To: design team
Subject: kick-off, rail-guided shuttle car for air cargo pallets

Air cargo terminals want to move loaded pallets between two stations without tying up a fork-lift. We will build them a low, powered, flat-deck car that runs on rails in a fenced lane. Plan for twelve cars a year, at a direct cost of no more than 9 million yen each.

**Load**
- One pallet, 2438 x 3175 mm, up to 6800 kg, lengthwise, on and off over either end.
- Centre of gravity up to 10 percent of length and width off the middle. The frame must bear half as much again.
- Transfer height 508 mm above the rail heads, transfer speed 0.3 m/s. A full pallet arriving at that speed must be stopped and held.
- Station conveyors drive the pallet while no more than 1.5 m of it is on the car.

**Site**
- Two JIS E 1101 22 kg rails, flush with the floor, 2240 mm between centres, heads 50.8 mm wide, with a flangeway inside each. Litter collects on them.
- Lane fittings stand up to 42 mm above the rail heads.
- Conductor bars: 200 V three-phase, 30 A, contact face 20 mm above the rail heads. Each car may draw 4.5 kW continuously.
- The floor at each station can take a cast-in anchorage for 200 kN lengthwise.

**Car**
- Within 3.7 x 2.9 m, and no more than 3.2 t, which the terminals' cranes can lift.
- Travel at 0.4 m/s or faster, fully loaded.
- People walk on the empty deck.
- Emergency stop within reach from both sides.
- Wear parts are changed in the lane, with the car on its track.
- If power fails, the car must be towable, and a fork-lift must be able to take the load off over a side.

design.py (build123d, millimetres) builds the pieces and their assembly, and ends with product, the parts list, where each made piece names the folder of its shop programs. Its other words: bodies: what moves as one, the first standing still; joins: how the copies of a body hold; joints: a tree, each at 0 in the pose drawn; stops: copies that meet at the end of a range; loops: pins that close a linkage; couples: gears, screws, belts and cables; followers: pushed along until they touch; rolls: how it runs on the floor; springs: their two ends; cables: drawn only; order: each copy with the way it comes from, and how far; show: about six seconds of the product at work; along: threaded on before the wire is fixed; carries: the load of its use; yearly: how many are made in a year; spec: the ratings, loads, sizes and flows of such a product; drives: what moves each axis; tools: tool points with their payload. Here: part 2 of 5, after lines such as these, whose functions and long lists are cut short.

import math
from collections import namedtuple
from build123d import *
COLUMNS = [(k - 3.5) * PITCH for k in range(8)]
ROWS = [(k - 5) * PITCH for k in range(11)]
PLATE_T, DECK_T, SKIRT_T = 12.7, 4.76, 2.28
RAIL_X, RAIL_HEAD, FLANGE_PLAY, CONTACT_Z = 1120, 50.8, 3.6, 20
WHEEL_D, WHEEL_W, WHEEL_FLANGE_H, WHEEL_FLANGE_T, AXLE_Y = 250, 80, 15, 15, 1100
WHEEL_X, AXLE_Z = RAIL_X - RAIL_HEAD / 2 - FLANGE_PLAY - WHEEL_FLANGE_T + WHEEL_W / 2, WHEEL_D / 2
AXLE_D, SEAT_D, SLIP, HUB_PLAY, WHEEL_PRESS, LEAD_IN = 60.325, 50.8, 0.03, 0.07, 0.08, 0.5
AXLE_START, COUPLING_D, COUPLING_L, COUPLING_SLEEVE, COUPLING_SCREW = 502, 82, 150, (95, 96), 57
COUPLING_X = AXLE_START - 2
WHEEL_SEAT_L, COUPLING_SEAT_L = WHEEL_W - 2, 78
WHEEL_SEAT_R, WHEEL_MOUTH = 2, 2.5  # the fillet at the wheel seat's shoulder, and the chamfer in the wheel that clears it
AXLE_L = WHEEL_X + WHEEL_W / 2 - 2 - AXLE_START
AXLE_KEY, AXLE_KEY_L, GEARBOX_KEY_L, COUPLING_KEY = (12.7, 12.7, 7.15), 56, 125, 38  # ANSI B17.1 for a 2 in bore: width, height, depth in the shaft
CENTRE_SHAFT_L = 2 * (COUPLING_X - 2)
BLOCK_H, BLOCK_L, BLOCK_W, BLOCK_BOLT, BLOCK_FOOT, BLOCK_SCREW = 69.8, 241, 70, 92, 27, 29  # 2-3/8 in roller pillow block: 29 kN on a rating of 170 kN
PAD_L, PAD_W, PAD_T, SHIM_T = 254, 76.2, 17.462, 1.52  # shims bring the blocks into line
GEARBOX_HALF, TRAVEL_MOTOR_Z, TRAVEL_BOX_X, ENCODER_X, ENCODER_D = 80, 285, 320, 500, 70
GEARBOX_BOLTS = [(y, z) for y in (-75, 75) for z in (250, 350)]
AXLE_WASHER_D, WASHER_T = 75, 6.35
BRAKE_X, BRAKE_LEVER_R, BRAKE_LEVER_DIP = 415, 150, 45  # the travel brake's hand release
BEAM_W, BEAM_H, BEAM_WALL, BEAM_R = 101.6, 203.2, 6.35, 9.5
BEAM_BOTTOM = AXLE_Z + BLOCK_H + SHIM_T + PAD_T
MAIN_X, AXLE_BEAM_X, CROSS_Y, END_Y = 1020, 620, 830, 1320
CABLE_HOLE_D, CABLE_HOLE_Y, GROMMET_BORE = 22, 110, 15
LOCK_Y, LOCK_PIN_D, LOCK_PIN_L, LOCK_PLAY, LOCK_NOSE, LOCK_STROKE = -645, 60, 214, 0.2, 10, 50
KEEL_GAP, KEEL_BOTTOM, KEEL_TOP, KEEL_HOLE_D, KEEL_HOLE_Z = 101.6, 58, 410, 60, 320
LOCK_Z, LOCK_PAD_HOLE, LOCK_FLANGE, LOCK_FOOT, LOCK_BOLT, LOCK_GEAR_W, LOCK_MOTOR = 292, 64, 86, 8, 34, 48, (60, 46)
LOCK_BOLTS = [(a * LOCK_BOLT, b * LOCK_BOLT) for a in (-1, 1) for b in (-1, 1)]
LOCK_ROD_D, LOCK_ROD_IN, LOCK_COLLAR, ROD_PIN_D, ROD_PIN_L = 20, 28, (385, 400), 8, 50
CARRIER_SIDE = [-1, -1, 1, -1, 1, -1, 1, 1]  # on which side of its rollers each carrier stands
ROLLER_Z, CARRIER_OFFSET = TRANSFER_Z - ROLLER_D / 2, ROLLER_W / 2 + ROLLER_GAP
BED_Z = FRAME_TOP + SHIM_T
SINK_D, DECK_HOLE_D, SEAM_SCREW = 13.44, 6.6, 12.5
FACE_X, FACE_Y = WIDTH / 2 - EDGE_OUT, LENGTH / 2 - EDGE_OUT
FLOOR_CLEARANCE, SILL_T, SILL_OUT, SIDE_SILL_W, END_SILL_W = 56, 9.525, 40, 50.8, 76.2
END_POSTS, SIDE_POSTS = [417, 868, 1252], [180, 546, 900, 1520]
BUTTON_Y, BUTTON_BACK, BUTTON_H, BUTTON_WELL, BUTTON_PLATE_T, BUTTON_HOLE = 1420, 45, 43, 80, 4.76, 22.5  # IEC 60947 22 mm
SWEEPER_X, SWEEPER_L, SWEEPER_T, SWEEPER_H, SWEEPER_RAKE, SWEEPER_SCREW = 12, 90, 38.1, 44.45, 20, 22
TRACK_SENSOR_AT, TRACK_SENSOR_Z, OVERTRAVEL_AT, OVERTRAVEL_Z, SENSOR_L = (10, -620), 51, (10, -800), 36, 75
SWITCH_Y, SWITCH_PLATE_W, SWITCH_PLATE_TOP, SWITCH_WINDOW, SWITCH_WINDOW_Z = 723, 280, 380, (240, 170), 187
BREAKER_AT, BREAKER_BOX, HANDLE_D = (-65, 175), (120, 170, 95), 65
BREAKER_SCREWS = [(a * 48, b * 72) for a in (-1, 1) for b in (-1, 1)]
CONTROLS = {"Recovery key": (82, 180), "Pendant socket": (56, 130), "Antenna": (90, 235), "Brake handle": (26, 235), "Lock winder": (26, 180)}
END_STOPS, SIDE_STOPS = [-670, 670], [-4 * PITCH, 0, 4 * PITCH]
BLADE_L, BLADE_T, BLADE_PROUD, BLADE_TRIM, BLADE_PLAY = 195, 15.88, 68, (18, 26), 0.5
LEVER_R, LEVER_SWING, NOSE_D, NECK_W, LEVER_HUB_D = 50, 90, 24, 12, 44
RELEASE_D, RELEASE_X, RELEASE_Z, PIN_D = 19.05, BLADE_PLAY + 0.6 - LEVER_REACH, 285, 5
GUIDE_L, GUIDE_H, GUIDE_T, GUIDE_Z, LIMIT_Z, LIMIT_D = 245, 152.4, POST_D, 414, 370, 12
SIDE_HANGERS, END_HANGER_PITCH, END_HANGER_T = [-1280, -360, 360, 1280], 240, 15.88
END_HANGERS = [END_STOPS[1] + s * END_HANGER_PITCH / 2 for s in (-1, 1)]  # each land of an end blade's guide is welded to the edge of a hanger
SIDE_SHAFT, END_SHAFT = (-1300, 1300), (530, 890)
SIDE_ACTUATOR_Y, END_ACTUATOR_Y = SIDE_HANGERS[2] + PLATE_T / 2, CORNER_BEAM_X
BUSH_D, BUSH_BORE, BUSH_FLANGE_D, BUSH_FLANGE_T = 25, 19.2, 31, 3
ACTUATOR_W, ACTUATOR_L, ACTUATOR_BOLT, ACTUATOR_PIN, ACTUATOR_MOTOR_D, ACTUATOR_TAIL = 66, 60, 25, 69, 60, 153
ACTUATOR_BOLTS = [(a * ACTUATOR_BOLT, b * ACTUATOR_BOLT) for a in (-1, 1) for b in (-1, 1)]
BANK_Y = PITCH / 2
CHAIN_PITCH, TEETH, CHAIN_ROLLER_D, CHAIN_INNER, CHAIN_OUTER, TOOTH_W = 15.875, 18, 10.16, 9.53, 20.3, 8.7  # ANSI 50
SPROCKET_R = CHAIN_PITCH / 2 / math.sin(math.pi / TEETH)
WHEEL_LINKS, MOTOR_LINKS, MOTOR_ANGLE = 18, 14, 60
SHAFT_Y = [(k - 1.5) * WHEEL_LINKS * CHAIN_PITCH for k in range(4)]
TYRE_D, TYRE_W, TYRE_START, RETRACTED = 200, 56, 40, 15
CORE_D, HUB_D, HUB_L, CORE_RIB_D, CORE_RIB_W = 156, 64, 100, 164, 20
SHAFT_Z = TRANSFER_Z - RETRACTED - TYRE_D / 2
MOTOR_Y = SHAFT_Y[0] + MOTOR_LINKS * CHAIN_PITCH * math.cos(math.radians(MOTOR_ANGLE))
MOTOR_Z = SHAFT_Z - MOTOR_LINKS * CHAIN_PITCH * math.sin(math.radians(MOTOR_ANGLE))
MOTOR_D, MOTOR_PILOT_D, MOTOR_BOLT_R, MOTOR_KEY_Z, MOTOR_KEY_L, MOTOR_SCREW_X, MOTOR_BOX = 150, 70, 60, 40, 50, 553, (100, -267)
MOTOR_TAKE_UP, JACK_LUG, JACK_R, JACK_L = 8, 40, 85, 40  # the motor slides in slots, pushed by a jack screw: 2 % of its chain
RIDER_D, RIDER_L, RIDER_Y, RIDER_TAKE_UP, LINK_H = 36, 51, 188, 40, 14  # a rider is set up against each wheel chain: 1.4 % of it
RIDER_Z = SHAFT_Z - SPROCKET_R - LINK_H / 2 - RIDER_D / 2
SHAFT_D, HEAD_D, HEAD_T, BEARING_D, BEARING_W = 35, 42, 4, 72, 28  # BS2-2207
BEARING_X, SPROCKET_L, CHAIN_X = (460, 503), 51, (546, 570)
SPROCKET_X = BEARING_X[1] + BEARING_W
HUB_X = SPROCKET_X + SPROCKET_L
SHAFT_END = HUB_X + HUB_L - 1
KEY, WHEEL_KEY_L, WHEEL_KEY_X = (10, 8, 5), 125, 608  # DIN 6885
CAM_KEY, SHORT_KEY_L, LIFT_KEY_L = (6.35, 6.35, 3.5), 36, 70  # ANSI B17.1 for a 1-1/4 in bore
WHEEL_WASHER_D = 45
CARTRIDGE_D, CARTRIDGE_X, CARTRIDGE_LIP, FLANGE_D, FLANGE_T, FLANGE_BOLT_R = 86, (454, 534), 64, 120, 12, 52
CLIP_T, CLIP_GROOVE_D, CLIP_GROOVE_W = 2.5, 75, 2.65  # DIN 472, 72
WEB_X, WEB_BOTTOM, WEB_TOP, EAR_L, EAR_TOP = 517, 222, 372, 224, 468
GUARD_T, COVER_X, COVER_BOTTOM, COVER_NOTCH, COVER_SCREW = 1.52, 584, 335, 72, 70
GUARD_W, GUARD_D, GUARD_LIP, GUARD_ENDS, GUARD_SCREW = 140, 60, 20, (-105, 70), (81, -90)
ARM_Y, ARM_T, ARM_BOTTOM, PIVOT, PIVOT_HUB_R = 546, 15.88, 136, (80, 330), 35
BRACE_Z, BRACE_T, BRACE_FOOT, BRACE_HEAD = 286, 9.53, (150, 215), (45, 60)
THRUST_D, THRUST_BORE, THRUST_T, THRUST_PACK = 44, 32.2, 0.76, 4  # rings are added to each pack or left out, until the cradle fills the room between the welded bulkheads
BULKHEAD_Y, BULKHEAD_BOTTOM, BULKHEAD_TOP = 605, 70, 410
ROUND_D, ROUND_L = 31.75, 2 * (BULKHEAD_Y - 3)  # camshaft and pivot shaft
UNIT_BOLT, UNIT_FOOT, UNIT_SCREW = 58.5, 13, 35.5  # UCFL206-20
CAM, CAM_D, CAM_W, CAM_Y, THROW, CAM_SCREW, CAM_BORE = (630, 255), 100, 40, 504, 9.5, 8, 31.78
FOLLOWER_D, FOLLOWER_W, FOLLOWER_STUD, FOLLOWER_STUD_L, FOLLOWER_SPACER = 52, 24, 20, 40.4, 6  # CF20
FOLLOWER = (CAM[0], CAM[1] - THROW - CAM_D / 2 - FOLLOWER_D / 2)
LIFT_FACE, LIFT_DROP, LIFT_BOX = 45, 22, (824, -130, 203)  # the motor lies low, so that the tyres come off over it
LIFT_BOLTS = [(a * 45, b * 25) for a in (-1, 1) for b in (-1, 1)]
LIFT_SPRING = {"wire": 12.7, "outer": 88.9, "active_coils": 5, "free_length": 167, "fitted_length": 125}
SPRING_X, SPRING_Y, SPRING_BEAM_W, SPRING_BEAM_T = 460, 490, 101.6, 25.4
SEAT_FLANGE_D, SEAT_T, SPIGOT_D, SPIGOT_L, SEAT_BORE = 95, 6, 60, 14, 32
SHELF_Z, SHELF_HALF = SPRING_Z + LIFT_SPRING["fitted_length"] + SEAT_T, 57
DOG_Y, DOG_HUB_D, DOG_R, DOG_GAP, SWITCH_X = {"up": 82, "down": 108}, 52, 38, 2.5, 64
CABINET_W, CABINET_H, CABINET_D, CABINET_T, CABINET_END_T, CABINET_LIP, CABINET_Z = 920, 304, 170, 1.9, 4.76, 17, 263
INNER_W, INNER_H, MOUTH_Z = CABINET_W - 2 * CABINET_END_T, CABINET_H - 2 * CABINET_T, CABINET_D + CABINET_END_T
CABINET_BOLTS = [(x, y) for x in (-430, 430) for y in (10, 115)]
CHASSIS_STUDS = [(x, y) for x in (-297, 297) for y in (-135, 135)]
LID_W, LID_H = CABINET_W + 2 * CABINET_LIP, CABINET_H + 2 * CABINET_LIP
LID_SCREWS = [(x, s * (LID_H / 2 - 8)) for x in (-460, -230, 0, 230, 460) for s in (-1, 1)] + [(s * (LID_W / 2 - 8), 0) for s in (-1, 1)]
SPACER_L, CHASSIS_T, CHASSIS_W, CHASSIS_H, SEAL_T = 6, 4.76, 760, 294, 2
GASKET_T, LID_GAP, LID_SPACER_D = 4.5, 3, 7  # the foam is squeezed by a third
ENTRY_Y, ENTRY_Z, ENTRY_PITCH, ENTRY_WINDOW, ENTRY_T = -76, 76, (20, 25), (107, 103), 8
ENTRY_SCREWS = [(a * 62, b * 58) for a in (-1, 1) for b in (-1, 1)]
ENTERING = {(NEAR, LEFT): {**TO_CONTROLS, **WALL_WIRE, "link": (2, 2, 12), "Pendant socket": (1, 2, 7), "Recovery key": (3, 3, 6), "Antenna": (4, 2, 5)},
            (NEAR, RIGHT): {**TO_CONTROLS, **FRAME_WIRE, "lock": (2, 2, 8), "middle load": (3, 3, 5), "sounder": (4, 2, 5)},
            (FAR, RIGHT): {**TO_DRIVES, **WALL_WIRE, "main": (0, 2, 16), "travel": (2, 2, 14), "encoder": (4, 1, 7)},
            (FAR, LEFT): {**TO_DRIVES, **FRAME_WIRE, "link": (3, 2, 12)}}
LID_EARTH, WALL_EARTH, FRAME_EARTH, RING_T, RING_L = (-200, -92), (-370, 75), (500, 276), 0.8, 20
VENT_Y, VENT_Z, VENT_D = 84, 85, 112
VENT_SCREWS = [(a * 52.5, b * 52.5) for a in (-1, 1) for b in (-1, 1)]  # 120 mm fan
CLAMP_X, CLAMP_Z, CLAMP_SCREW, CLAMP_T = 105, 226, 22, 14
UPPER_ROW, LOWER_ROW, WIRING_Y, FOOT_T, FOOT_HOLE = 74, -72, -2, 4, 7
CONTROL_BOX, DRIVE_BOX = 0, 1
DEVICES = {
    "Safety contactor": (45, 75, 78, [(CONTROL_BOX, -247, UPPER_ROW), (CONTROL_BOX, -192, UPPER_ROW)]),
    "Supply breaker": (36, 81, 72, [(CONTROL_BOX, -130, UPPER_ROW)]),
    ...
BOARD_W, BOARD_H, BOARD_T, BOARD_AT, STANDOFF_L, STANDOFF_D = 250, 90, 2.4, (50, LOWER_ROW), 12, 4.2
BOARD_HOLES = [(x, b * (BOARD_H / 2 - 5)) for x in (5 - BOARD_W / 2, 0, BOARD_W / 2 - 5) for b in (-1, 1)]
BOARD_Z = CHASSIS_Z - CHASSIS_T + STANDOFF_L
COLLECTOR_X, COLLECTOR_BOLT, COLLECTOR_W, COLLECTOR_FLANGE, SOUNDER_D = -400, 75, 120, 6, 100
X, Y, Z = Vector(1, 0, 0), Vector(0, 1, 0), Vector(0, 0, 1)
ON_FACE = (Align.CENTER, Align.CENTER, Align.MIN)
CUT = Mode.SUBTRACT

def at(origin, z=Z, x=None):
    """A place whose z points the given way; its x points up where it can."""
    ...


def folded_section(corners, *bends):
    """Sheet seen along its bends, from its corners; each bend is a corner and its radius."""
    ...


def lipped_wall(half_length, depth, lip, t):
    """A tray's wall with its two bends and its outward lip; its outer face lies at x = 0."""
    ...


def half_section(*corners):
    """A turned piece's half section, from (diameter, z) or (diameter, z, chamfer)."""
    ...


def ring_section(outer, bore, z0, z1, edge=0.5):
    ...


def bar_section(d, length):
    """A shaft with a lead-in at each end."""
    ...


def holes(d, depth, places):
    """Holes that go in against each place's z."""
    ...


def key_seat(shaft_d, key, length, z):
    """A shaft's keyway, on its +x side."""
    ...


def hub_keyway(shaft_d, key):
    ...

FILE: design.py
def make_blade_guide():
    """It reaches up to the rim, so that a blade is held 33 under the pallet's edge, and out to the skirt. Its way is greased."""
    with BuildPart() as guide:
        Box(GUIDE_L, GUIDE_H, GUIDE_T, align=(Align.CENTER, Align.CENTER, Align.MAX))
        Box(BLADE_L + 2 * BLADE_PLAY, GUIDE_H, BLADE_T + 2 * BLADE_PLAY, align=(Align.CENTER, Align.CENTER, Align.MAX), mode=CUT)
        with Locations((0, LIMIT_Z - GUIDE_Z)):
            Hole(LIMIT_D / 2)
    return guide.part


def make_stop_lever():
    with BuildPart() as lever:
        with BuildSketch() as outline:
            Circle(LEVER_HUB_D / 2)
            Rectangle(LEVER_R, NECK_W, align=(Align.MIN, Align.CENTER))
            with Locations((LEVER_R, 0)):
                Circle(NOSE_D / 2)
            fillet([v for v in outline.vertices() if 0 < v.X < LEVER_R / 2 and abs(v.Y) > 1], 5)
        extrude(amount=PLATE_T / 2, both=True)
        with Locations((0, 0, PLATE_T / 2)):
            CounterSinkHole((RELEASE_D + SLIP) / 2, RELEASE_D / 2 + 1, counter_sink_angle=90)
        with Locations(Plane.XZ):
            Hole(PIN_D / 2)
    return lever.part


def release_shaft(ends, pins):
    with BuildPart() as shaft:
        revolve(bar_section(RELEASE_D, ends[1] - ends[0]))
        with Locations(*[at((0, 0, y - sum(ends) / 2), Y) for y in pins]):
            Hole(PIN_D / 2)
    return shaft.part


def make_side_release_shaft():
    return release_shaft(SIDE_SHAFT, [*SIDE_STOPS, SIDE_ACTUATOR_Y + ACTUATOR_PIN])


def make_end_release_shaft():
    return release_shaft(END_SHAFT, [END_STOPS[1], END_ACTUATOR_Y + ACTUATOR_PIN])


def make_shaft_bush():
    seat, long = BUSH_D + 0.07, PLATE_T - 0.7
    with BuildPart() as bush:
        revolve(half_section((BUSH_BORE, -BUSH_FLANGE_T, 0.5), (BUSH_FLANGE_D, -BUSH_FLANGE_T, 0.5), (BUSH_FLANGE_D, 0), (seat, 0), (seat, long, 0.5), (BUSH_BORE, long, 0.5)))
    return bush.part


# ---- Drive banks
ON_MOTOR_CHAIN = Location((MOTOR_Y, MOTOR_Z), 90 - MOTOR_ANGLE)  # on the web, with y toward the first wheel


def make_cradle_web():
    with BuildPart() as web:
        with BuildSketch() as outline:
            Polygon((-ARM_Y, WEB_BOTTOM), (ARM_Y, WEB_BOTTOM), (ARM_Y, WEB_TOP), (-ARM_Y, WEB_TOP), align=None)
            with Locations(*[(y, EAR_TOP) for y in SHAFT_Y]):
                Rectangle(EAR_L, EAR_TOP - WEB_BOTTOM, align=(Align.CENTER, Align.MAX))
            with Locations(ON_MOTOR_CHAIN * Pos(0, -MOTOR_TAKE_UP / 2)):
                SlotCenterToCenter(MOTOR_TAKE_UP, 2 * MOTOR_BOLT_R + 40, 90)
            fillet([v for v in outline.vertices() if abs(v.X) < ARM_Y - 10 and any(abs(v.Y - z) < 0.01 for z in (WEB_BOTTOM, WEB_TOP))], 8)
            with Locations(ON_MOTOR_CHAIN * Pos(0, -MOTOR_TAKE_UP / 2)):
                SlotCenterToCenter(MOTOR_TAKE_UP, MOTOR_PILOT_D + 0.4, 90, mode=CUT)
                with PolarLocations(MOTOR_BOLT_R, 4, 45 - (90 - MOTOR_ANGLE), rotate=False):
                    SlotCenterToCenter(MOTOR_TAKE_UP, 9.5, 90, mode=CUT)
            with Locations(*[(y + RIDER_Y, RIDER_Z + RIDER_TAKE_UP / 2) for y in SHAFT_Y[:-1]]):
                SlotCenterToCenter(RIDER_TAKE_UP, 13, 90, mode=CUT)
        extrude(amount=PLATE_T / 2, both=True)
        with Locations(*[(y, SHAFT_Z) for y in SHAFT_Y]):
            Hole(CARTRIDGE_D / 2 + 0.2)
            with PolarLocations(FLANGE_BOLT_R, 4, 45):
                Hole(4)
        with Locations(ON_MOTOR_CHAIN), Locations(*[(s * GUARD_SCREW[0], -GUARD_SCREW[1]) for s in (-1, 1)]):
            Hole(3)
        add(holes(6, 15, [at((y + s * COVER_SCREW, EAR_TOP, 0), Y) for y in SHAFT_Y for s in (-1, 1)]), mode=CUT)
    return web.part


def make_jack_lug():
    with BuildPart() as lug:
        with BuildSketch() as outline:
            Rectangle(JACK_LUG, JACK_LUG)
            fillet(outline.vertices().group_by(Axis.X)[-1], 10)
        extrude(amount=PLATE_T)
        Hole(5)
    return lug.part


def make_chain_cover():
    """It lies on an ear of the web, and its leg hangs between chains and tyre."""
    t, back, front, foot = GUARD_T, -PLATE_T / 2, COVER_X - WEB_X - PLATE_T / 2, COVER_BOTTOM - EAR_TOP
    corners = [(back, 0), (front - t, 0), (front - t, foot), (front, foot), (front, t), (back, t)]
    with BuildPart() as cover:
        extrude(folded_section(corners, ((front - t, 0), t), ((front, t), 2 * t)), EAR_L / 2, both=True)
        with BuildSketch(Plane.YZ):
            with Locations((0, foot)):
                SlotCenterToCenter(2 * (SHAFT_Z - COVER_BOTTOM), COVER_NOTCH, 90)
        extrude(amount=2 * front, mode=CUT)
        with GridLocations(0, 2 * COVER_SCREW, 1, 2):
            Hole(3.3)
    return cover.part


def make_motor_guard():
    start, end = GUARD_ENDS
    with BuildPart() as guard:
        with Locations((0, (start + end) / 2)):
            Box(GUARD_W - 4 * GUARD_T, end - start, GUARD_T, align=ON_FACE)
            with PolarLocations(GUARD_W / 2, 2):
                add(lipped_wall((end - start) / 2, GUARD_D, GUARD_LIP, GUARD_T))
        with Locations(*[(s * GUARD_SCREW[0], GUARD_SCREW[1]) for s in (-1, 1)]):
            Hole(3.3)
    return guard.part


def make_cradle_arm():
    front, heel = WEB_X + PLATE_T + 12, PIVOT[0] - PIVOT_HUB_R
    with BuildPart() as arm:
        with BuildSketch() as outline:
            Polygon((heel, PIVOT[1] - PIVOT_HUB_R), (PIVOT[0] + 40, PIVOT[1] - PIVOT_HUB_R), (420, ARM_BOTTOM), (FOLLOWER[0] + 28, ARM_BOTTOM), (FOLLOWER[0] + 28, FOLLOWER[1] + 26),
                    (front, FOLLOWER[1] + 40), (front, WEB_TOP), (400, WEB_TOP), (PIVOT[0] + 40, PIVOT[1] + PIVOT_HUB_R), (heel, PIVOT[1] + PIVOT_HUB_R), align=None)
            fillet(outline.vertices(), 12)
            with Locations((320, 290)):
                Circle(45, mode=CUT)
        extrude(amount=ARM_T / 2, both=True)
        with Locations(PIVOT):
            Hole(ROUND_D / 2 + 0.15)
        with Locations(FOLLOWER):
            Hole(FOLLOWER_STUD / 2)
    return arm.part


def make_cradle_brace():
    """A vee from the middle of the web to both pivots: it takes the wheels' thrust off the flat arms."""
    half = [(WEB_X, BRACE_HEAD[1]), (BRACE_FOOT[1], ARM_Y), (BRACE_FOOT[0], ARM_Y)]
    with BuildPart() as brace:
        with BuildSketch() as outline:
            Polygon(*half, (WEB_X - BRACE_HEAD[0], 0), *[(x, -y) for x, y in half[::-1]], align=None)
            fillet([v for v in outline.vertices() if abs(v.Y) < 1], 60)
        extrude(amount=BRACE_T)
    return brace.part


def make_thrust_ring():
    """A pack of them lies between a cradle's arm and the inner ring of its bearing, so that no set screw carries the thrust. The arm is welded on its other side."""
    return sleeve(THRUST_D, THRUST_BORE, 0, THRUST_T)


def make_pivot_shaft():
    with BuildPart() as shaft:
        revolve(bar_section(ROUND_D, ROUND_L))
    return shaft.part


def make_spring_shelf():
    with BuildPart() as shelf:
        with BuildSketch():
            Polygon((-SHELF_HALF, -SHELF_HALF), (WEB_X - SPRING_X, -SHELF_HALF), (WEB_X - SPRING_X, ARM_Y - SPRING_Y), (-SHELF_HALF, ARM_Y - SPRING_Y), align=None)
            with Locations((-2.5, 0)):
                SlotOverall(28, 19, mode=CUT)
        extrude(amount=PLATE_T / 2, both=True)
    return shelf.part


def make_spring_seat():
    with BuildPart() as seat:
        revolve(half_section((SEAT_BORE, 0), (SEAT_FLANGE_D, 0), (SEAT_FLANGE_D, SEAT_T, 0.5), (SPIGOT_D, SEAT_T), (SPIGOT_D, SEAT_T + SPIGOT_L, 3), (SEAT_BORE, SEAT_T + SPIGOT_L, 0.5)))
    return seat.part


def make_lift_spring():
    with BuildPart() as tube:
        Cylinder(LIFT_SPRING["outer"] / 2, LIFT_SPRING["fitted_length"], align=ON_FACE)
        Hole(LIFT_SPRING["outer"] / 2 - LIFT_SPRING["wire"])
    return tube.part


def make_camshaft():
    with BuildPart() as shaft:
        revolve(bar_section(ROUND_D, ROUND_L))
        add([key_seat(ROUND_D, CAM_KEY, SHORT_KEY_L, s * (CAM_Y + CAM_W / 2)) for s in (-1, 1)] + [key_seat(ROUND_D, CAM_KEY, LIFT_KEY_L, 0)], mode=CUT)
    return shaft.part


def make_lift_cam():
    with BuildPart() as cam:
        with Locations((THROW, 0)):
            Cylinder(CAM_D / 2, CAM_W, align=ON_FACE)
        chamfer(cam.edges().filter_by(GeomType.CIRCLE), 1)
        Hole(CAM_BORE / 2)
        add(hub_keyway(ROUND_D, CAM_KEY), mode=CUT)
        add(holes(8, CAM_D / 2 - THROW, [at((THROW - CAM_D / 2, 0, CAM_SCREW), -X)]), mode=CUT)
    return cam.part


def make_switch_dog():
    """Set on the camshaft so that its switch stops the motor at the cam's dead centre."""
    with BuildPart() as dog:
        with BuildSketch():
            Circle(DOG_HUB_D / 2)
            Rectangle(DOG_R, 14, align=(Align.MIN, Align.CENTER))
            Circle(ROUND_D / 2 + 0.15, mode=CUT)
        extrude(amount=PLATE_T / 2, both=True)
        add(holes(6, DOG_HUB_D / 2, [at((-DOG_HUB_D / 2, 0, 0), -X)]), mode=CUT)
    return dog.part


def make_cartridge():
    """z counts from the web's inner face."""
    start, end, seat, groove = CARTRIDGE_X[0] - WEB_X, CARTRIDGE_X[1] - WEB_X, SPROCKET_X - WEB_X, BEARING_X[0] - WEB_X
    bore = BEARING_D - 0.02  # M7
    with BuildPart() as cartridge:
        revolve(half_section((bore, start, 0.5), (CARTRIDGE_D, start, 1), (CARTRIDGE_D, -FLANGE_T), (FLANGE_D, -FLANGE_T, 1), (FLANGE_D, 0, 0.5), (CARTRIDGE_D, 0), (CARTRIDGE_D, end, 1),
                             (CARTRIDGE_LIP, end), (CARTRIDGE_LIP, seat), (bore, seat), (bore, groove), (CLIP_GROOVE_D, groove), (CLIP_GROOVE_D, groove - CLIP_GROOVE_W), (bore, groove - CLIP_GROOVE_W)))
        with PolarLocations(FLANGE_BOLT_R, 4, 45):
            Hole(4.5)
    return cartridge.part


def make_wheel_shaft():
    """z counts from under the head."""
    seats, end = SPROCKET_X - BEARING_X[0], SHAFT_END - BEARING_X[0]
    with BuildPart() as shaft:
        revolve(half_section((0, -HEAD_T), (HEAD_D, -HEAD_T, 0.5), (HEAD_D, 0), (SHAFT_D + 0.01, 0), (SHAFT_D + 0.01, seats), (SHAFT_D - HUB_PLAY, seats + 1), (SHAFT_D - HUB_PLAY, end, 1),
                             (12, end), (12, end - 30), (0, end - 30)))
        add(key_seat(SHAFT_D, KEY, WHEEL_KEY_L, WHEEL_KEY_X - BEARING_X[0]), mode=CUT)
    return shaft.part


def make_bearing_spacer():
    with BuildPart() as spacer:
        revolve(ring_section(HEAD_D, SHAFT_D + 0.3, 0, BEARING_X[1] - BEARING_X[0] - BEARING_W))
    return spacer.part


# The core's rim under the tyre, from one side to the other. Its rib is knurled, and keys the rubber
RIB_START, RIB_END = (TYRE_START + (TYRE_W + s * CORE_RIB_W) / 2 for s in (-1, 1))
CORE_RIM = [(CORE_D, TYRE_START), (CORE_D, RIB_START), (CORE_RIB_D, RIB_START), (CORE_RIB_D, RIB_END), (CORE_D, RIB_END), (CORE_D, TYRE_START + TYRE_W)]


def make_wheel_core():
    with BuildPart() as core:
        revolve(half_section((SHAFT_D, 0, 1), (HUB_D, 0, 1), (HUB_D, TYRE_START), *CORE_RIM, (HUB_D, TYRE_START + TYRE_W), (HUB_D, HUB_L, 1), (SHAFT_D, HUB_L, 1)))
        add(hub_keyway(SHAFT_D, KEY), mode=CUT)
    return core.part


def make_tyre():
    """Vulcanised onto the blasted, primed and cemented core."""
    with BuildPart() as tyre:
        with BuildSketch(Plane.XZ) as section:
            Polygon((TYRE_D / 2, TYRE_START + 1), (TYRE_D / 2, TYRE_START + TYRE_W - 1), *[(d / 2, z) for d, z in CORE_RIM[::-1]], align=None)
            fillet(section.vertices().group_by(Axis.X)[-1], 6)
        revolve()
    return tyre.part


def end_washer(d, hole):
    with BuildPart() as washer:
        Cylinder(d / 2, WASHER_T, align=ON_FACE)
        Hole(hole / 2)
    return washer.part


def make_wheel_washer():
    return end_washer(WHEEL_WASHER_D, 13)


# ---- Running gear
def make_half_axle():
    slip, tight = SEAT_D - SLIP, SEAT_D + WHEEL_PRESS
    with BuildPart() as axle:
        revolve(half_section((0, 0), (slip, 0, 1), (slip, COUPLING_SEAT_L), (AXLE_D, COUPLING_SEAT_L, 1), (AXLE_D, AXLE_L - WHEEL_SEAT_L, 0.5), (tight, AXLE_L - WHEEL_SEAT_L), (tight, AXLE_L, 1),
                             (16, AXLE_L), (16, AXLE_L - 38), (0, AXLE_L - 38)))
        fillet(axle.edges().filter_by(GeomType.CIRCLE).sort_by_distance((0, 0, AXLE_L - WHEEL_SEAT_L))[0], WHEEL_SEAT_R)
        add([key_seat(SEAT_D, AXLE_KEY, AXLE_KEY_L, z) for z in (COUPLING_X + COUPLING_KEY - AXLE_START, WHEEL_X - AXLE_START)], mode=CUT)
    return axle.part


def make_centre_shaft():
    with BuildPart() as shaft:
        revolve(bar_section(SEAT_D, CENTRE_SHAFT_L))
        add([key_seat(SEAT_D, AXLE_KEY, AXLE_KEY_L, s * (COUPLING_X - COUPLING_KEY)) for s in (-1, 1)] + [key_seat(SEAT_D, AXLE_KEY, GEARBOX_KEY_L, 0)], mode=CUT)
    return shaft.part


def make_block_shim():
    with BuildPart() as shim:
        with BuildSketch():
            RectangleRounded(BLOCK_L, BLOCK_W, 3)
            with Locations(*[(s * BLOCK_BOLT, BLOCK_W / 2) for s in (-1, 1)]):
                SlotCenterToCenter(BLOCK_W, 18, 90, mode=CUT)
        extrude(amount=SHIM_T)
    return shim.part


def make_travel_wheel():
    """Its flange runs inside the rail."""
    over, root = WHEEL_D + 2 * WHEEL_FLANGE_H, WHEEL_FLANGE_T - WHEEL_W / 2
    with BuildPart() as wheel:
        revolve(half_section((SEAT_D, -WHEEL_W / 2, WHEEL_MOUTH), (over, -WHEEL_W / 2, 2), (over, root - 5), (WHEEL_D + 4, root - 1), (WHEEL_D, root + 1), (WHEEL_D, WHEEL_W / 2, 4), (SEAT_D, WHEEL_W / 2, 1)))
        add(hub_keyway(SEAT_D, AXLE_KEY), mode=CUT)
    return wheel.part


def make_axle_washer():
    return end_washer(AXLE_WASHER_D, 17)


# ---- Cabinets: each a folded trough, two ends and a frame, welded tight all round
def make_cabinet():
    t, half = CABINET_T, CABINET_H / 2
    corners = [(-half, 0), (half, 0), (half, CABINET_D), (half - t, CABINET_D), (half - t, t), (t - half, t), (t - half, CABINET_D), (-half, CABINET_D)]
    bends = [bend for s in (-1, 1) for bend in (((s * half, 0), 2 * t), ((s * (half - t), t), t))]
    with BuildPart() as trough:
        extrude(Rot(0, 0, 90) * folded_section(corners, *bends), INNER_W / 2, both=True)
        with Locations(*CABINET_BOLTS):
            Hole(3.3)
        with Locations(*CHASSIS_STUDS):
            Hole(3)
        add(holes(6, 2 * t, [at((WALL_EARTH[0], -half, WALL_EARTH[1]), -Y)]), mode=CUT)
    return trough.part


def make_cabinet_end():
    """x counts from the cabinet's back."""
    with BuildPart() as plate:
        with BuildSketch() as outline:
            Rectangle(CABINET_D, CABINET_H, align=(Align.MIN, Align.CENTER))
            fillet(outline.vertices().group_by(Axis.X)[0], 2 * CABINET_T)
            with Locations((ENTRY_Z, ENTRY_Y)):
                RectangleRounded(*ENTRY_WINDOW[::-1], 3, mode=CUT)
            with Locations((VENT_Z, VENT_Y)):
                Circle(VENT_D / 2, mode=CUT)
        extrude(amount=CABINET_END_T / 2, both=True)
        with Locations(*[(ENTRY_Z + z, ENTRY_Y + y) for y, z in ENTRY_SCREWS], *[(VENT_Z + z, VENT_Y + y) for y, z in VENT_SCREWS]):
            Hole(2)
    return plate.part


def make_cabinet_frame():
    """The gasket's unbroken seat; the lid's screws lie outside the seal."""
    with BuildPart() as frame:
        with BuildSketch():
            RectangleRounded(LID_W, LID_H, 5)
            RectangleRounded(INNER_W, INNER_H, 3, mode=CUT)
        extrude(amount=CABINET_END_T)
        with Locations(*LID_SCREWS):
            Hole(2)
    return frame.part


def make_cabinet_lid():
    with BuildPart() as lid:
        with BuildSketch():
            RectangleRounded(LID_W, LID_H, 5)
            with Locations(*LID_SCREWS):
                Circle(2.5, mode=CUT)
        extrude(amount=CABINET_T)
        with Locations(LID_EARTH):
            Hole(3)
    return lid.part


def make_lid_gasket():
    with BuildPart() as gasket:
        with BuildSketch():
            RectangleRounded(LID_W, LID_H, 5)
            RectangleRounded(INNER_W, INNER_H, 5, mode=CUT)
            with Locations(*LID_SCREWS):
                Circle(LID_SPACER_D / 2, mode=CUT)
        extrude(amount=GASKET_T)
    return gasket.part


DEVICE_SCREWS = [[(x, y + s * (h / 2 + FOOT_HOLE)) for _, h, _, spots in DEVICES.values() for k, x, y in spots if k == box for s in (-1, 1)] for box in (CONTROL_BOX, DRIVE_BOX)]


def chassis(box):
    with BuildPart() as plate:
        with BuildSketch():
            RectangleRounded(CHASSIS_W, CHASSIS_H, 5)
            with Locations(*CHASSIS_STUDS):
                Circle(3.3, mode=CUT)
        extrude(amount=CHASSIS_T)
        with Locations(*DEVICE_SCREWS[box]):
            Hole(2)
    return plate.part


def make_chassis_plate():
    with BuildPart() as plate:
        add(chassis(CONTROL_BOX))
        with Locations(BOARD_AT), Locations(*BOARD_HOLES):
            Hole(STANDOFF_D / 2)
    return plate.part


def make_drive_chassis_plate():
    return chassis(DRIVE_BOX)


def make_interface_board():
    with BuildPart() as board:
        Box(BOARD_W, BOARD_H, BOARD_T, align=ON_FACE)
        with Locations(*BOARD_HOLES):
            Hole(1.6)
    return board.part


# ---- Bought parts
def cap_screw(d, length):
    head, key = {6: (10, 5), 8: (13, 6), 10: (16, 8)}[d]
    with BuildPart() as screw:
        revolve(half_section((0, -length), (d, -length, 0.6), (d, 0), (head, 0), (head, d, d / 10), (0, d)))
        with BuildSketch(Plane.XY.offset(d)):
            RegularPolygon(key / 2, 6, major_radius=False)
        extrude(amount=-0.55 * d, mode=CUT)
    return screw.part


def hex_bolt(d, length):
    flats, high = {10: (16, 6.4), 12: (18, 7.5), 16: (24, 10)}[d]
    with BuildPart() as bolt:
        revolve(half_section((0, -length), (d, -length, 0.6), (d, 0), (0, 0)))
        with BuildSketch():
            RegularPolygon(flats / 2, 6, major_radius=False)
        extrude(amount=high)
    return bolt.part


def flange_bolt(d, length):
    flats, flange, high = {6: (10, 14.2, 6.6), 8: (13, 18, 8.1), 12: (16, 26.6, 11.5), 16: (21, 35, 14.4)}[d]
    with BuildPart() as bolt:
        revolve(half_section((0, -length), (d, -length, 0.6), (d, 0), (flange, 0), (flange, 0.15 * d), (flats - 1, 0.35 * d), (0, 0.35 * d)))
        with BuildSketch():
            RegularPolygon(flats / 2, 6, major_radius=False)
        extrude(amount=high)
    return bolt.part


def round_head_screw(d, length, head, high, key):
    with BuildPart() as screw:
        revolve(half_section((0, -length), (d, -length, d / 10), (d, 0), (head, 0), (head, 0.3 * high), (0.8 * head, 0.75 * high), (0.5 * head, high), (0, high)))
        with BuildSketch(Plane.XY.offset(high)):
            RegularPolygon(key / 2, 6, major_radius=False)
        extrude(amount=-0.6 * high, mode=CUT)
    return screw.part


def sunk_screw(length):
    with BuildPart() as screw:
        revolve(half_section((0, -length), (6, -length, 0.6), (6, 3 - SINK_D / 2), (SINK_D, 0), (0, 0)))
        with BuildSketch():
            RegularPolygon(2, 6, major_radius=False)
        extrude(amount=-2.6, mode=CUT)
    return screw.part


def set_screw(d, length):
    with BuildPart() as screw:
        revolve(half_section((0, -length), (d, -length, 0.6), (d, 0), (0, 0)))
        with BuildSketch():
            RegularPolygon(d / 4, 6, major_radius=False)
        extrude(amount=-0.39 * length, mode=CUT)
    return screw.part


def hex_nut(d, flats, high, collar=0):
    with BuildPart() as nut:
        with BuildSketch():
            RegularPolygon(flats / 2, 6, major_radius=False)
        extrude(amount=high)
        Cylinder(0.45 * flats, high + collar, align=ON_FACE)
        Hole(d / 2)
    return nut.part


def sleeve(outer, bore, z0, z1):
    with BuildPart() as tube:
        revolve(half_section((bore, z0), (outer, z0), (outer, z1), (bore, z1)))
    return tube.part


def make_ring_terminal():
    with BuildPart() as ring:
        Cylinder(6, RING_T, align=ON_FACE)
        Box(RING_L, 6, RING_T, align=(Align.MIN, Align.CENTER, Align.MIN))
        with Locations((RING_L, 0)):
            Box(10, 6, 6, align=(Align.MAX, Align.CENTER, Align.MIN))
        Hole(3.2)
    return ring.part


def make_grommet():
    with BuildPart() as grommet:
        revolve(half_section((GROMMET_BORE, 2), (GROMMET_BORE, -BEAM_WALL - 2), (CABLE_HOLE_D, -BEAM_WALL - 2), (CABLE_HOLE_D + 2, -BEAM_WALL), (CABLE_HOLE_D, -BEAM_WALL),
                             (CABLE_HOLE_D, 0), (CABLE_HOLE_D + 7, 0), (CABLE_HOLE_D + 7, 2)))
    return grommet.part


def key(size, length):
    with BuildPart() as bar:
        with BuildSketch(Plane((0, 0, 0), Z, X)):
            SlotOverall(length, size[0])
        extrude(amount=size[1])
    return bar.part


def wheel_stud(thread, length, gap, width):
    """The fixed part of a stud-type roller; its shoulder lies at z = 0."""
    journal, top = thread + 8, gap + width
    with BuildPart() as stud:
        revolve(half_section((0, -length), (thread, -length), (thread, 0), (journal + 6, 0), (journal + 6, gap - 0.1), (journal, gap - 0.1), (journal, top - 3.9), (journal + 6, top - 3.9), (journal + 6, top), (0, top)))
        with BuildSketch(Plane.XY.offset(top)):
            RegularPolygon(4, 6, major_radius=False)
        extrude(amount=-6, mode=CUT)
        with BuildSketch(Plane.XY.offset(-length)):
            RegularPolygon(3, 6, major_radius=False)
        extrude(amount=5, mode=CUT)
    return stud.part


def stud_wheel(d, thread, gap, width):
    journal, top = thread + 8, gap + width
    with BuildPart() as wheel:
        revolve(half_section((journal + 0.1, gap), (d, gap, 1.5), (d, top, 1.5), (journal + 7, top), (journal + 7, top - 4), (journal + 0.1, top - 4)))
    return wheel.part


def make_pillow_block():
    """The foot lies toward +x."""
    with BuildPart() as block:
        Cylinder(68, 40)
        with Locations((BLOCK_H, 0)):
            Box(BLOCK_FOOT, BLOCK_L, BLOCK_W, align=(Align.MAX, Align.CENTER, Align.CENTER))
            Box(BLOCK_H, 124, 40, align=(Align.MAX, Align.CENTER, Align.CENTER))
        revolve(half_section((0, -36), (76.2, -36), (76.2, -12.1), (90.2, -12.1), (90.2, 12.1), (76.2, 12.1), (76.2, 36), (0, 36)), mode=CUT)
        add(holes(20, BLOCK_FOOT, [at((BLOCK_H, s * BLOCK_BOLT, 0), X) for s in (-1, 1)]), mode=CUT)
    return block.part


COLLAR_SCREWS = [Rot(0, 0, angle) for angle in (0, 120)]


def make_pillow_insert():
    with BuildPart() as ring:
        revolve(half_section((AXLE_D, -25.4), (76, -25.4), (76, -12), (90, -12), (90, 12), (76, 12), (76, 39.7), (AXLE_D, 39.7)))
        add(holes(10, 12, [turn * at((-38, 0, BLOCK_SCREW), -X) for turn in COLLAR_SCREWS]), mode=CUT)
    return ring.part

def make_coupling():
    """Two crowned gear hubs in one sleeve; its teeth are not drawn"""
    with BuildPart() as coupling:
        revolve(ring_section(COUPLING_D, SEAT_D + SLIP, -COUPLING_L / 2, COUPLING_L / 2, 1))
        revolve(ring_section(COUPLING_SLEEVE[0], COUPLING_D - 4, -COUPLING_SLEEVE[1] / 2, COUPLING_SLEEVE[1] / 2, 1))
        add(hub_keyway(SEAT_D, AXLE_KEY), mode=CUT)
        add(holes(10, COUPLING_D / 2, [at((COUPLING_D / 2, 0, s * COUPLING_SCREW), X) for s in (-1, 1)]), mode=CUT)
    return coupling.part


def make_dock_lock():
    """The pin's actuator; z from the rail heads. Its hand-winding input faces -x, and its cable +x."""
    bore, (low, high), (motor_y, motor_d), gear_top = LOCK_ROD_D + 0.1, LOCK_COLLAR, LOCK_MOTOR, KEEL_HOLE_Z + 20
    with BuildPart() as case:
        with BuildSketch(Plane.XY.offset(LOCK_Z)):
            RectangleRounded(LOCK_FLANGE, LOCK_FLANGE, 8)
            with Locations(*LOCK_BOLTS):
                Circle(4.5, mode=CUT)
        extrude(amount=LOCK_FOOT)
        with BuildSketch(Plane.XY.offset(LOCK_Z + LOCK_FOOT)):
            with Locations((0, motor_y / 2)):
                SlotCenterToCenter(motor_y, LOCK_GEAR_W, 90)
        extrude(amount=gear_top - LOCK_Z - LOCK_FOOT)
        with Locations((0, 0, gear_top), (0, motor_y, gear_top)):
            Cylinder(motor_d / 2, 85, align=ON_FACE)
        revolve(half_section((0, 0), (bore, 0), (bore, low - LOCK_STROKE), (bore + 10, low - LOCK_STROKE), (bore + 10, high), (0, high)), mode=CUT)
    return case.part


def make_dock_lock_rod():
    d, (low, high), end = LOCK_ROD_D, LOCK_COLLAR, FLOOR_CLEARANCE + LOCK_PIN_L - LOCK_ROD_IN
    with BuildPart() as rod:
        revolve(half_section((0, end), (d, end, 1), (d, low), (d + 10, low), (d + 10, high), (0, high)))
        with Locations(at((0, 0, end + LOCK_ROD_IN / 2), Y)):
            Hole(ROD_PIN_D / 2 + 0.1)
    return rod.part


def make_chain_rider():
    with BuildPart() as rider:
        revolve(half_section((12, 0), (28, 0), (28, 2), (RIDER_D, 2, 1), (RIDER_D, RIDER_L, 1), (0, RIDER_L), (0, 24), (12, 24)))
    return rider.part


def make_flange_unit():
    with BuildPart() as unit:
        with BuildSketch() as foot:
            Polygon((-95, 0), (0, -46), (95, 0), (0, 46), align=None)
            fillet(foot.vertices().filter_by(lambda v: abs(v.X) > 1), 15.5)
            fillet(foot.vertices().filter_by(lambda v: abs(v.X) < 1), 40)
        extrude(amount=UNIT_FOOT)
        Cylinder(38, 31, align=ON_FACE)
        revolve(half_section((0, 0), (44.2, 0), (44.2, 9.9), (52.2, 9.9), (52.2, 26.1), (44.2, 26.1), (44.2, 31), (0, 31)), mode=CUT)
        with GridLocations(2 * UNIT_BOLT, 0, 2, 1):
            Hole(8)
    return unit.part


def make_flange_insert():
    with BuildPart() as ring:
        revolve(half_section((ROUND_D, 2, 0.5), (44, 2), (44, 10), (52, 10), (52, 26), (44, 26), (44, 40), (ROUND_D, 40, 0.5)))
        add(holes(6, 9, [at((0, 22, UNIT_SCREW), Y)]), mode=CUT)
    return ring.part


def make_circlip():
    with BuildPart() as clip:
        add(sleeve(CLIP_GROOVE_D, CARTRIDGE_LIP, -CLIP_T, 0))
        Box(40, 10, 10, align=(Align.MIN, Align.CENTER, Align.CENTER), mode=CUT)
    return clip.part


def sprocket(rows):
    """z counts from the web's inner face."""
    flank = math.radians(25)
    seat = CHAIN_ROLLER_D / 2 + 0.07
    with BuildSketch() as gap:
        foot, tip = (-seat * math.sin(flank), seat * math.cos(flank)), (6, seat / math.cos(flank) + 6 * math.tan(flank))
        with BuildLine():
            Polyline((foot[0], -foot[1]), (tip[0], -tip[1]), tip, foot)
            ThreePointArc(foot, (-seat, 0), (foot[0], -foot[1]))
        make_face()
    with BuildSketch() as disc:
        Circle(49)
        with PolarLocations(SPROCKET_R, TEETH):
            add(gap.sketch, mode=CUT)
    with BuildPart() as wheel:
        z = SPROCKET_X - WEB_X
        revolve(half_section((0, z), (44.5, z), (44.5, z + 4), (60, z + 4), (60, z + SPROCKET_L), (0, z + SPROCKET_L)))
        for x in rows:
            extrude(Pos(0, 0, x - WEB_X) * disc.sketch, TOOTH_W / 2, both=True)
        Hole(SHAFT_D / 2)
        add(hub_keyway(SHAFT_D, KEY), mode=CUT)
    return wheel.part


def make_motor_sprocket():
    with BuildPart() as wheel:
        add(sprocket(CHAIN_X[1:]))
        add(holes(8, 12, [at((30, 0, MOTOR_SCREW_X - WEB_X), X)]), mode=CUT)
    return wheel.part


def chain(links):
    """A loop round two like sprockets, so many pitches apart along x."""
    span = links * CHAIN_PITCH
    turns = [math.radians(k * 360 / TEETH) for k in range(TEETH // 2 + 1)]
    pins = [(k * CHAIN_PITCH, s * SPROCKET_R) for k in range(1, links) for s in (-1, 1)]
    pins += [(x + s * SPROCKET_R * math.sin(a), SPROCKET_R * math.cos(a)) for x, s in ((0, -1), (span, 1)) for a in turns]
    with BuildPart() as loop:
        with BuildSketch(Plane.XY.offset(CHAIN_INNER / 2), Plane.XY.offset(-CHAIN_OUTER / 2)):
            with Locations((span / 2, 0)):
                SlotCenterToCenter(span, 2 * SPROCKET_R + LINK_H)
                SlotCenterToCenter(span, 2 * SPROCKET_R - LINK_H, mode=CUT)
        extrude(amount=(CHAIN_OUTER - CHAIN_INNER) / 2)
        with Locations(*pins):
            Cylinder(CHAIN_ROLLER_D / 2, CHAIN_INNER)
    return loop.part


def make_load_gearmotor():
    with BuildPart() as case:
        revolve(half_section((0, -380), (148, -380, 12), (148, -305), (136, -305), (136, -130), (MOTOR_D, -130, 4), (MOTOR_D, 0, 2), (MOTOR_PILOT_D, 0), (MOTOR_PILOT_D, 4), (SHAFT_D + 0.1, 4), (SHAFT_D + 0.1, -40), (0, -40)))
        with Locations((0, 10 - MOTOR_BOX[0], MOTOR_BOX[1])):
            Box(80, 66, 90, align=ON_FACE)
        with PolarLocations(MOTOR_BOLT_R, 4, 45):
            Hole(4, 18)
    return case.part


def make_load_gearmotor_shaft():
    with BuildPart() as shaft:
        revolve(half_section((0, -39.9), (SHAFT_D, -39.9), (SHAFT_D, 68, 1), (0, 68)))
        add(key_seat(SHAFT_D, KEY, MOTOR_KEY_L, MOTOR_KEY_Z), mode=CUT)
    return shaft.part


def make_lift_gearmotor():
    """In the bank's frame, about the camshaft."""
    with BuildPart() as case:
        with BuildSketch(Plane.XZ):
            with Locations((52, 42)):
                RectangleRounded(224, 90 + LIFT_DROP, 14, align=(Align.CENTER, Align.MAX))
        extrude(amount=LIFT_FACE, both=True)
        with Locations(at((112, -LIFT_FACE, -LIFT_DROP), -Y)):
            Cylinder(52, 215, align=ON_FACE)
        with Locations((LIFT_BOX[0] - CAM[0] - 6, LIFT_BOX[1], LIFT_BOX[2] - CAM[1])):
            Box(66, 70, 66, align=ON_FACE)
        add(holes(50.1, 2 * LIFT_FACE, [at((0, LIFT_FACE, 0), Y)]) + holes(70.2, 40.2, [at((0, 20.1, 0), Y)]), mode=CUT)
        add(holes(8, 16, [at((x, LIFT_FACE, z), Y) for x, z in LIFT_BOLTS]), mode=CUT)
    return case.part


def hollow_output(outer, bore, half, size):
    with BuildPart() as output:
        revolve(half_section((bore + SLIP, -half, 1), (outer, -half), (outer, -20), (outer + 20, -20), (outer + 20, 20), (outer, 20), (outer, half), (bore + SLIP, half, 1)))
        add(hub_keyway(bore, size), mode=CUT)
    return output.part


BRAKE_LEVER = Pos(BRAKE_X, 0, TRAVEL_MOTOR_Z) * Rot(90 + BRAKE_LEVER_DIP, 0, 0)


def make_travel_gearmotor():
    """x along the axle, z from the floor."""
    with BuildPart() as case:
        with BuildSketch(Plane.YZ) as outline:
            Polygon((-72, 55), (72, 55), (105, 190), (105, 380), (-105, 380), (-105, 190), align=None)
            fillet(outline.vertices(), 18)
        extrude(amount=GEARBOX_HALF, both=True)
        with Locations(at((GEARBOX_HALF, 0, TRAVEL_MOTOR_Z), X)):
            Cylinder(88, 280, align=ON_FACE)
            Cylinder(ENCODER_D / 2, ENCODER_X + 25 - GEARBOX_HALF, align=ON_FACE)
        with Locations(at((GEARBOX_HALF + 280, 0, TRAVEL_MOTOR_Z), X)):
            Cylinder(95, 110, align=ON_FACE)
        with Locations((TRAVEL_BOX_X - 60, -CABLE_HOLE_Y, TRAVEL_MOTOR_Z)):
            Box(120, 70, 100)
        with Locations(BRAKE_LEVER):
            Cylinder(6, BRAKE_LEVER_R + 8, align=ON_FACE)
        add(holes(75.1, 2 * GEARBOX_HALF, [at((GEARBOX_HALF, 0, AXLE_Z), X)]) + holes(95.2, 40.2, [at((20.1, 0, AXLE_Z), X)]), mode=CUT)
        add(holes(12, 24, [at((-GEARBOX_HALF, y, z), -X) for y, z in GEARBOX_BOLTS]), mode=CUT)
    return case.part


def make_stop_actuator():
    """Its face lies at z = 0, and its motor toward -x. At the motor's tail stand the brake's release lever and a hexagon to wind it by."""
    with BuildPart() as case:
        with BuildSketch():
            RectangleRounded(ACTUATOR_W, ACTUATOR_W, 6)
        extrude(amount=ACTUATOR_L)
        with Locations(at((-ACTUATOR_W / 2 + 5, 0, ACTUATOR_L / 2), -X)):
            Cylinder(ACTUATOR_MOTOR_D / 2 - 0.5, ACTUATOR_TAIL - ACTUATOR_W / 2 + 5, align=ON_FACE)
        with Locations((12 - ACTUATOR_TAIL, 0, -10)):
            Box(4, 12, 50)
        with BuildSketch(Plane((-ACTUATOR_TAIL, 0, ACTUATOR_L / 2), Z, -X)):
            RegularPolygon(4, 6, major_radius=False)
        extrude(amount=10)
        revolve(half_section((0, 0), (30.1, 0), (30.1, 9.9), (40.1, 9.9), (40.1, 20.1), (30.1, 20.1), (30.1, ACTUATOR_L), (0, ACTUATOR_L)), mode=CUT)
        add(holes(6, 14, [at(spot, -Z) for spot in ACTUATOR_BOLTS]), mode=CUT)
    return case.part


def make_stop_actuator_output():
    bore, end = RELEASE_D + SLIP, ACTUATOR_PIN + 9
    with BuildPart() as output:
        revolve(half_section((bore, 1), (30, 1), (30, 10), (40, 10), (40, 20), (30, 20), (30, end), (bore, end, 1)))
        with Locations(at((0, 0, ACTUATOR_PIN), Y)):
            Hole(PIN_D / 2)
    return output.part


def make_sensor():
    with BuildPart() as barrel:
        revolve(half_section((0, -SENSOR_L), (12, -SENSOR_L, 1), (12, 0, 0.6), (0, 0)))
    return barrel.part


def panel_part(*front):
    """It stands in a 22 mm hole, with its front on z = 0."""
    with BuildPart() as part:
        revolve(half_section((0, -BUTTON_BACK), (19, -BUTTON_BACK), (19, -18), (22, -18), (22, 0), *front))
    return part.part


def make_stop_button():
    return panel_part((30, 0), (30, 14), (20, 14), (20, BUTTON_H - 12), (40, BUTTON_H - 12), (40, BUTTON_H, 4), (0, BUTTON_H))


def make_recovery_key():
    with BuildPart() as switch:
        add(panel_part((30, 0), (30, 11, 1), (23, 11), (23, 22, 1), (0, 22)))
        with Locations((0, 0, 22)):
            Box(2.5, 10, 16, mode=CUT)
    return switch.part


def make_brake_handle():
    with BuildPart() as handle:
        add(panel_part((30, 0), (30, 6, 1), (10, 6), (10, BUTTON_H - 12), (0, BUTTON_H - 12)))
        with BuildSketch(Plane.XY.offset(BUTTON_H)):
            SlotOverall(56, 14, 90)
        extrude(amount=-12)
    return handle.part


def make_lock_winder():
    with BuildPart() as winder:
        add(panel_part((30, 0), (30, 8, 1), (0, 8)))
        with BuildSketch(Plane.XY.offset(8)):
            RegularPolygon(6.5, 6, major_radius=False)
        extrude(amount=14)
    return winder.part


def make_pendant_socket():
    return panel_part((30, 0), (30, 4), (24, 4), (24, 10), (29, 10), (29, 26, 2), (0, 26))


def make_antenna():
    return panel_part((48, 0), (48, 8), (42, BUTTON_H, 8), (0, BUTTON_H))


def make_main_breaker():
    """Its case lies behind the switch plate, and its handle reaches through it."""
    with BuildPart() as breaker:
        with BuildSketch():
            RectangleRounded(*BREAKER_BOX[:2], 6)
        extrude(amount=-BREAKER_BOX[2])
        revolve(half_section((0, 0), (HANDLE_D, 0), (HANDLE_D, 16, 2), (0, 16)))
        with BuildSketch(Plane.XY.offset(16)):
            SlotOverall(HANDLE_D - 7, 14, 90)
        extrude(amount=22)
        with Locations(at((0, 16, 28), X)):
            Hole(4)  # for a padlock
        add(holes(6, 12, [Pos(*spot) for spot in BREAKER_SCREWS]), mode=CUT)
    return breaker.part


def device(name):
    w, h, d, _ = DEVICES[name]
    with BuildPart() as unit:
        Box(w, h + 4 * FOOT_HOLE - 2, FOOT_T, align=ON_FACE)
        Box(w, h, d - 8, align=ON_FACE)
        Box(w, 0.6 * h, d, align=ON_FACE)
        with GridLocations(0, h + 2 * FOOT_HOLE, 1, 2):
            Hole(2.25)
    return unit.part


def entry_plate(end, side):
    """Its membrane is pierced for each cable, and grips it."""
    with BuildPart() as plate:
        with BuildSketch():
            RectangleRounded(ENTRY_WINDOW[1] + 28, ENTRY_WINDOW[0] + 33, 6)
            for row, column, d in ENTERING[end, side].values():
                with Locations(((column - 1.5) * ENTRY_PITCH[1], end * side * (row - 2) * ENTRY_PITCH[0])):
                    Circle(d / 2 + 0.1, mode=CUT)
            with Locations(*[(z, y) for y, z in ENTRY_SCREWS]):
                Circle(2.25, mode=CUT)
        extrude(amount=ENTRY_T)
    return plate.part


def vent(depth, blades=0):
    with BuildPart() as housing:
        with BuildSketch():
            RectangleRounded(VENT_D + 8, VENT_D + 8, 6)
            with Locations(*VENT_SCREWS):
                Circle(2.25, mode=CUT)
        extrude(amount=ENTRY_T)
        Cylinder(VENT_D / 2 + 3, depth, align=ON_FACE)
        Hole(VENT_D / 2)
        with BuildSketch(Plane.XY.offset(depth)):
            with GridLocations(11, 0, 9, 1):
                Rectangle(3, 2 * VENT_D)
            Circle(VENT_D / 2 + 1, mode=Mode.INTERSECT)
        extrude(amount=-3)
        if blades:
            with Locations((0, 0, ENTRY_T)):
                Cylinder(23, depth - ENTRY_T - 1, align=ON_FACE)
            with Locations((0, 0, depth / 2)), PolarLocations(36, blades):
                Box(34, 2, 22, rotation=(45, 0, 0))
    return housing.part


def make_cable_clamp():
    with BuildPart() as clamp:
        with BuildSketch():
            with Locations((CLAMP_SCREW / 2, 0)):
                SlotCenterToCenter(CLAMP_SCREW, 22)
            Circle(6.1, mode=CUT)
            with Locations((CLAMP_SCREW, 0)):
                Circle(3.3, mode=CUT)
        extrude(amount=CLAMP_T)
    return clamp.part


def make_collector():
    """Its shoes are drawn at their working height, in the middle of 30 of spring travel."""
    top, shoe = (Align.CENTER, Align.CENTER, Align.MAX), CONTACT_Z - BEAM_BOTTOM
    with BuildPart() as collector:
        Box(2 * COLLECTOR_BOLT + 30, 80, COLLECTOR_FLANGE, align=top)
        with Locations((0, 0, -COLLECTOR_FLANGE)):
            Box(COLLECTOR_W, 200, 90, align=top)
        with BuildSketch(*[Plane.YZ.offset(x - 4) for x in (-45, -15, 15, 45)]):
            Polygon((-85, -90), (30, shoe + 27), (-10, shoe + 22), (-10, shoe), (90, shoe), (90, shoe + 22), (55, shoe + 27), (-55, -90), align=None)
        extrude(amount=8)
        with GridLocations(2 * COLLECTOR_BOLT, 0, 2, 1):
            Hole(3.3)
    return collector.part


def make_sounder():
    top = (Align.CENTER, Align.CENTER, Align.MAX)
    with BuildPart() as sounder:
        revolve(half_section((0, -75), (40, -75), (70, -90), (SOUNDER_D, -90, 4), (SOUNDER_D, -COLLECTOR_FLANGE), (0, -COLLECTOR_FLANGE)))
        Box(2 * COLLECTOR_BOLT + 30, 80, COLLECTOR_FLANGE, align=top)
        with GridLocations(2 * COLLECTOR_BOLT, 0, 2, 1):
            Hole(3.3)
    return sounder.part


# ---- Where each copy stands
ALONG_Y, SIDES = Rot(0, 0, 90), [Location(), Rot(0, 0, 180)]
EDGES = {"right": Pos(FACE_X, 0), "left": SIDES[1] * Pos(FACE_X, 0), "far": ALONG_Y * Pos(FACE_Y, 0), "near": Rot(0, 0, -90) * Pos(FACE_Y, 0)}
SIDE_EDGES, END_EDGES = [EDGES["right"], EDGES["left"]], [EDGES["far"], EDGES["near"]]
# Each release shaft: its edge, its hand along that edge, and there its blades, its hangers and their thickness, its two ends and its actuator
Release = namedtuple("Release", "edge hand stops hangers t ends actuator")
SIDE_RELEASE, END_RELEASE = (SIDE_STOPS, SIDE_HANGERS, PLATE_T, SIDE_SHAFT, SIDE_ACTUATOR_Y), (END_STOPS[1:], END_HANGERS, END_HANGER_T, END_SHAFT, END_ACTUATOR_Y)
RELEASES = {"right stops": Release(EDGES["right"], 1, *SIDE_RELEASE), "left stops": Release(EDGES["left"], 1, *SIDE_RELEASE),
            "far right stop": Release(EDGES["far"], -1, *END_RELEASE), "far left stop": Release(EDGES["far"], 1, *END_RELEASE),
            "near left stop": Release(EDGES["near"], -1, *END_RELEASE), "near right stop": Release(EDGES["near"], 1, *END_RELEASE)}
SHAFTS = list(RELEASES.values())
SIDE_POST_Y, END_POST_Y = [s * y for y in SIDE_POSTS for s in (-1, 1)], [0] + [s * y for y in END_POSTS for s in (-1, 1)]
POSTS_ON, TAB_Y = {"right": SIDE_POST_Y, "left": SIDE_POST_Y, "far": END_POST_Y[3:], "near": END_POST_Y[3:]}, END_POST_Y[:3]
STOPS = [r.edge * Pos(0, r.hand * y) for r in SHAFTS for y in r.stops]
BANKS = [Pos(0, BANK_Y) * side for side in SIDES]
CORNERS = [Pos(0, y) * side for y in (AXLE_Y, -AXLE_Y) for side in SIDES]
CABINETS = [side * at((0, -END_Y - BEAM_W / 2, CABINET_Z), -Y, X) for side in SIDES]
ON_BOARD = CABINETS[CONTROL_BOX] * Pos(*BOARD_AT, BOARD_Z)


def across(y, x=0, z=0):
    """A plate that stands across y."""
    return at((x, y, z), -Y, X)


def lengthwise(x, y=0, z=0):
    """A plate that stands across x."""
    return at((x, y, z), X, Y)


def on_axle(x, toward=-Z):
    return at((x, 0, AXLE_Z), X, toward)


def on_shafts(x):
    return [b * at((x, y, SHAFT_Z), X) for b in BANKS for y in SHAFT_Y]


def on_release(release, y):
    """On a release shaft, with x up and z toward its actuator's end."""
    return release.edge * at((RELEASE_X, release.hand * y, RELEASE_Z), release.hand * Y)


def as_lever(release, y):
    """The same place, with x along the shaft's levers."""
    return on_release(release, y) * Rot(0, 0, release.hand * (90 - LEVER_SWING / 2))


def four_round(r):
    return [Rot(0, 0, a) * Pos(r, 0) for a in (45, 135, 225, 315)]


def in_cabinets(spots, z):
    return [c * Pos(x, y, z) for c in CABINETS for x, y in spots]


def in_keyway(shaft_d, size, z=0):
    return Pos(shaft_d / 2 - size[2], 0, z)


BLOCKS = [c * on_axle(x, Z) for c in CORNERS for x in (AXLE_BEAM_X, MAIN_X)]
CAMSHAFTS = [b * at((CAM[0], 0, CAM[1]), Y, -Z) for b in BANKS]
CAMS = [b * at((CAM[0], s * CAM_Y, CAM[1]), s * Y, -Z) for b in BANKS for s in (-1, 1)]
UNITS = [b * at((x, s * BULKHEAD_Y, z), -s * Y, way) for b in BANKS for (x, z), way in ((PIVOT, Z), (CAM, X)) for s in (-1, 1)]
MOTORS = [b * at((WEB_X, MOTOR_Y, MOTOR_Z), X) for b in BANKS]
SPRINGS = [b * Pos(SPRING_X, s * SPRING_Y) for b in BANKS for s in (-1, 1)]
# The tyre sits at one end of its hub; every other wheel is turned round.
WHEELS = [b * (at((HUB_X, y, SHAFT_Z), X) if (k + n) % 2 == 0 else at((HUB_X + HUB_L, y, SHAFT_Z), -X)) for n, b in enumerate(BANKS) for k, y in enumerate(SHAFT_Y)]
CARRIERS = [Pos(x + s * CARRIER_OFFSET, 0, BED_Z) * Rot(0, 0, -90 * s) for x, s in zip(COLUMNS, CARRIER_SIDE)]
ROLLERS = [at((x + s * CARRIER_OFFSET, y, ROLLER_Z), -s * X) for x, s in zip(COLUMNS, CARRIER_SIDE) for y in ROWS]
FOLLOWERS = [b * at((FOLLOWER[0], s * ARM_Y, FOLLOWER[1]), -s * Y) for b in BANKS for s in (-1, 1)]
RIDERS = [b * at((WEB_X + PLATE_T, y + RIDER_Y, RIDER_Z), X) for b in BANKS for y in SHAFT_Y[:-1]]
JACKS = [b * lengthwise(WEB_X) * ON_MOTOR_CHAIN * at((0, JACK_R, -JACK_LUG / 2), Y, -Z) for b in BANKS]
LEVERS = [as_lever(r, y) for r in SHAFTS for y in r.stops]
ACTUATORS, OUTPUTS = [on_release(r, r.actuator) for r in SHAFTS], [as_lever(r, r.actuator) for r in SHAFTS]
SWEEPERS = [e * Pos(SWEEPER_X, s * RAIL_X) * ALONG_Y for e in END_EDGES for s in (-1, 1)]
DOCK_LOCK, SWITCH_PLATE = Pos(0, LOCK_Y), EDGES["left"] * lengthwise(0, SWITCH_Y)
CONTROL_PLACES = {name: [SWITCH_PLATE * Pos(*spot, BUTTON_PLATE_T)] for name, spot in CONTROLS.items()}
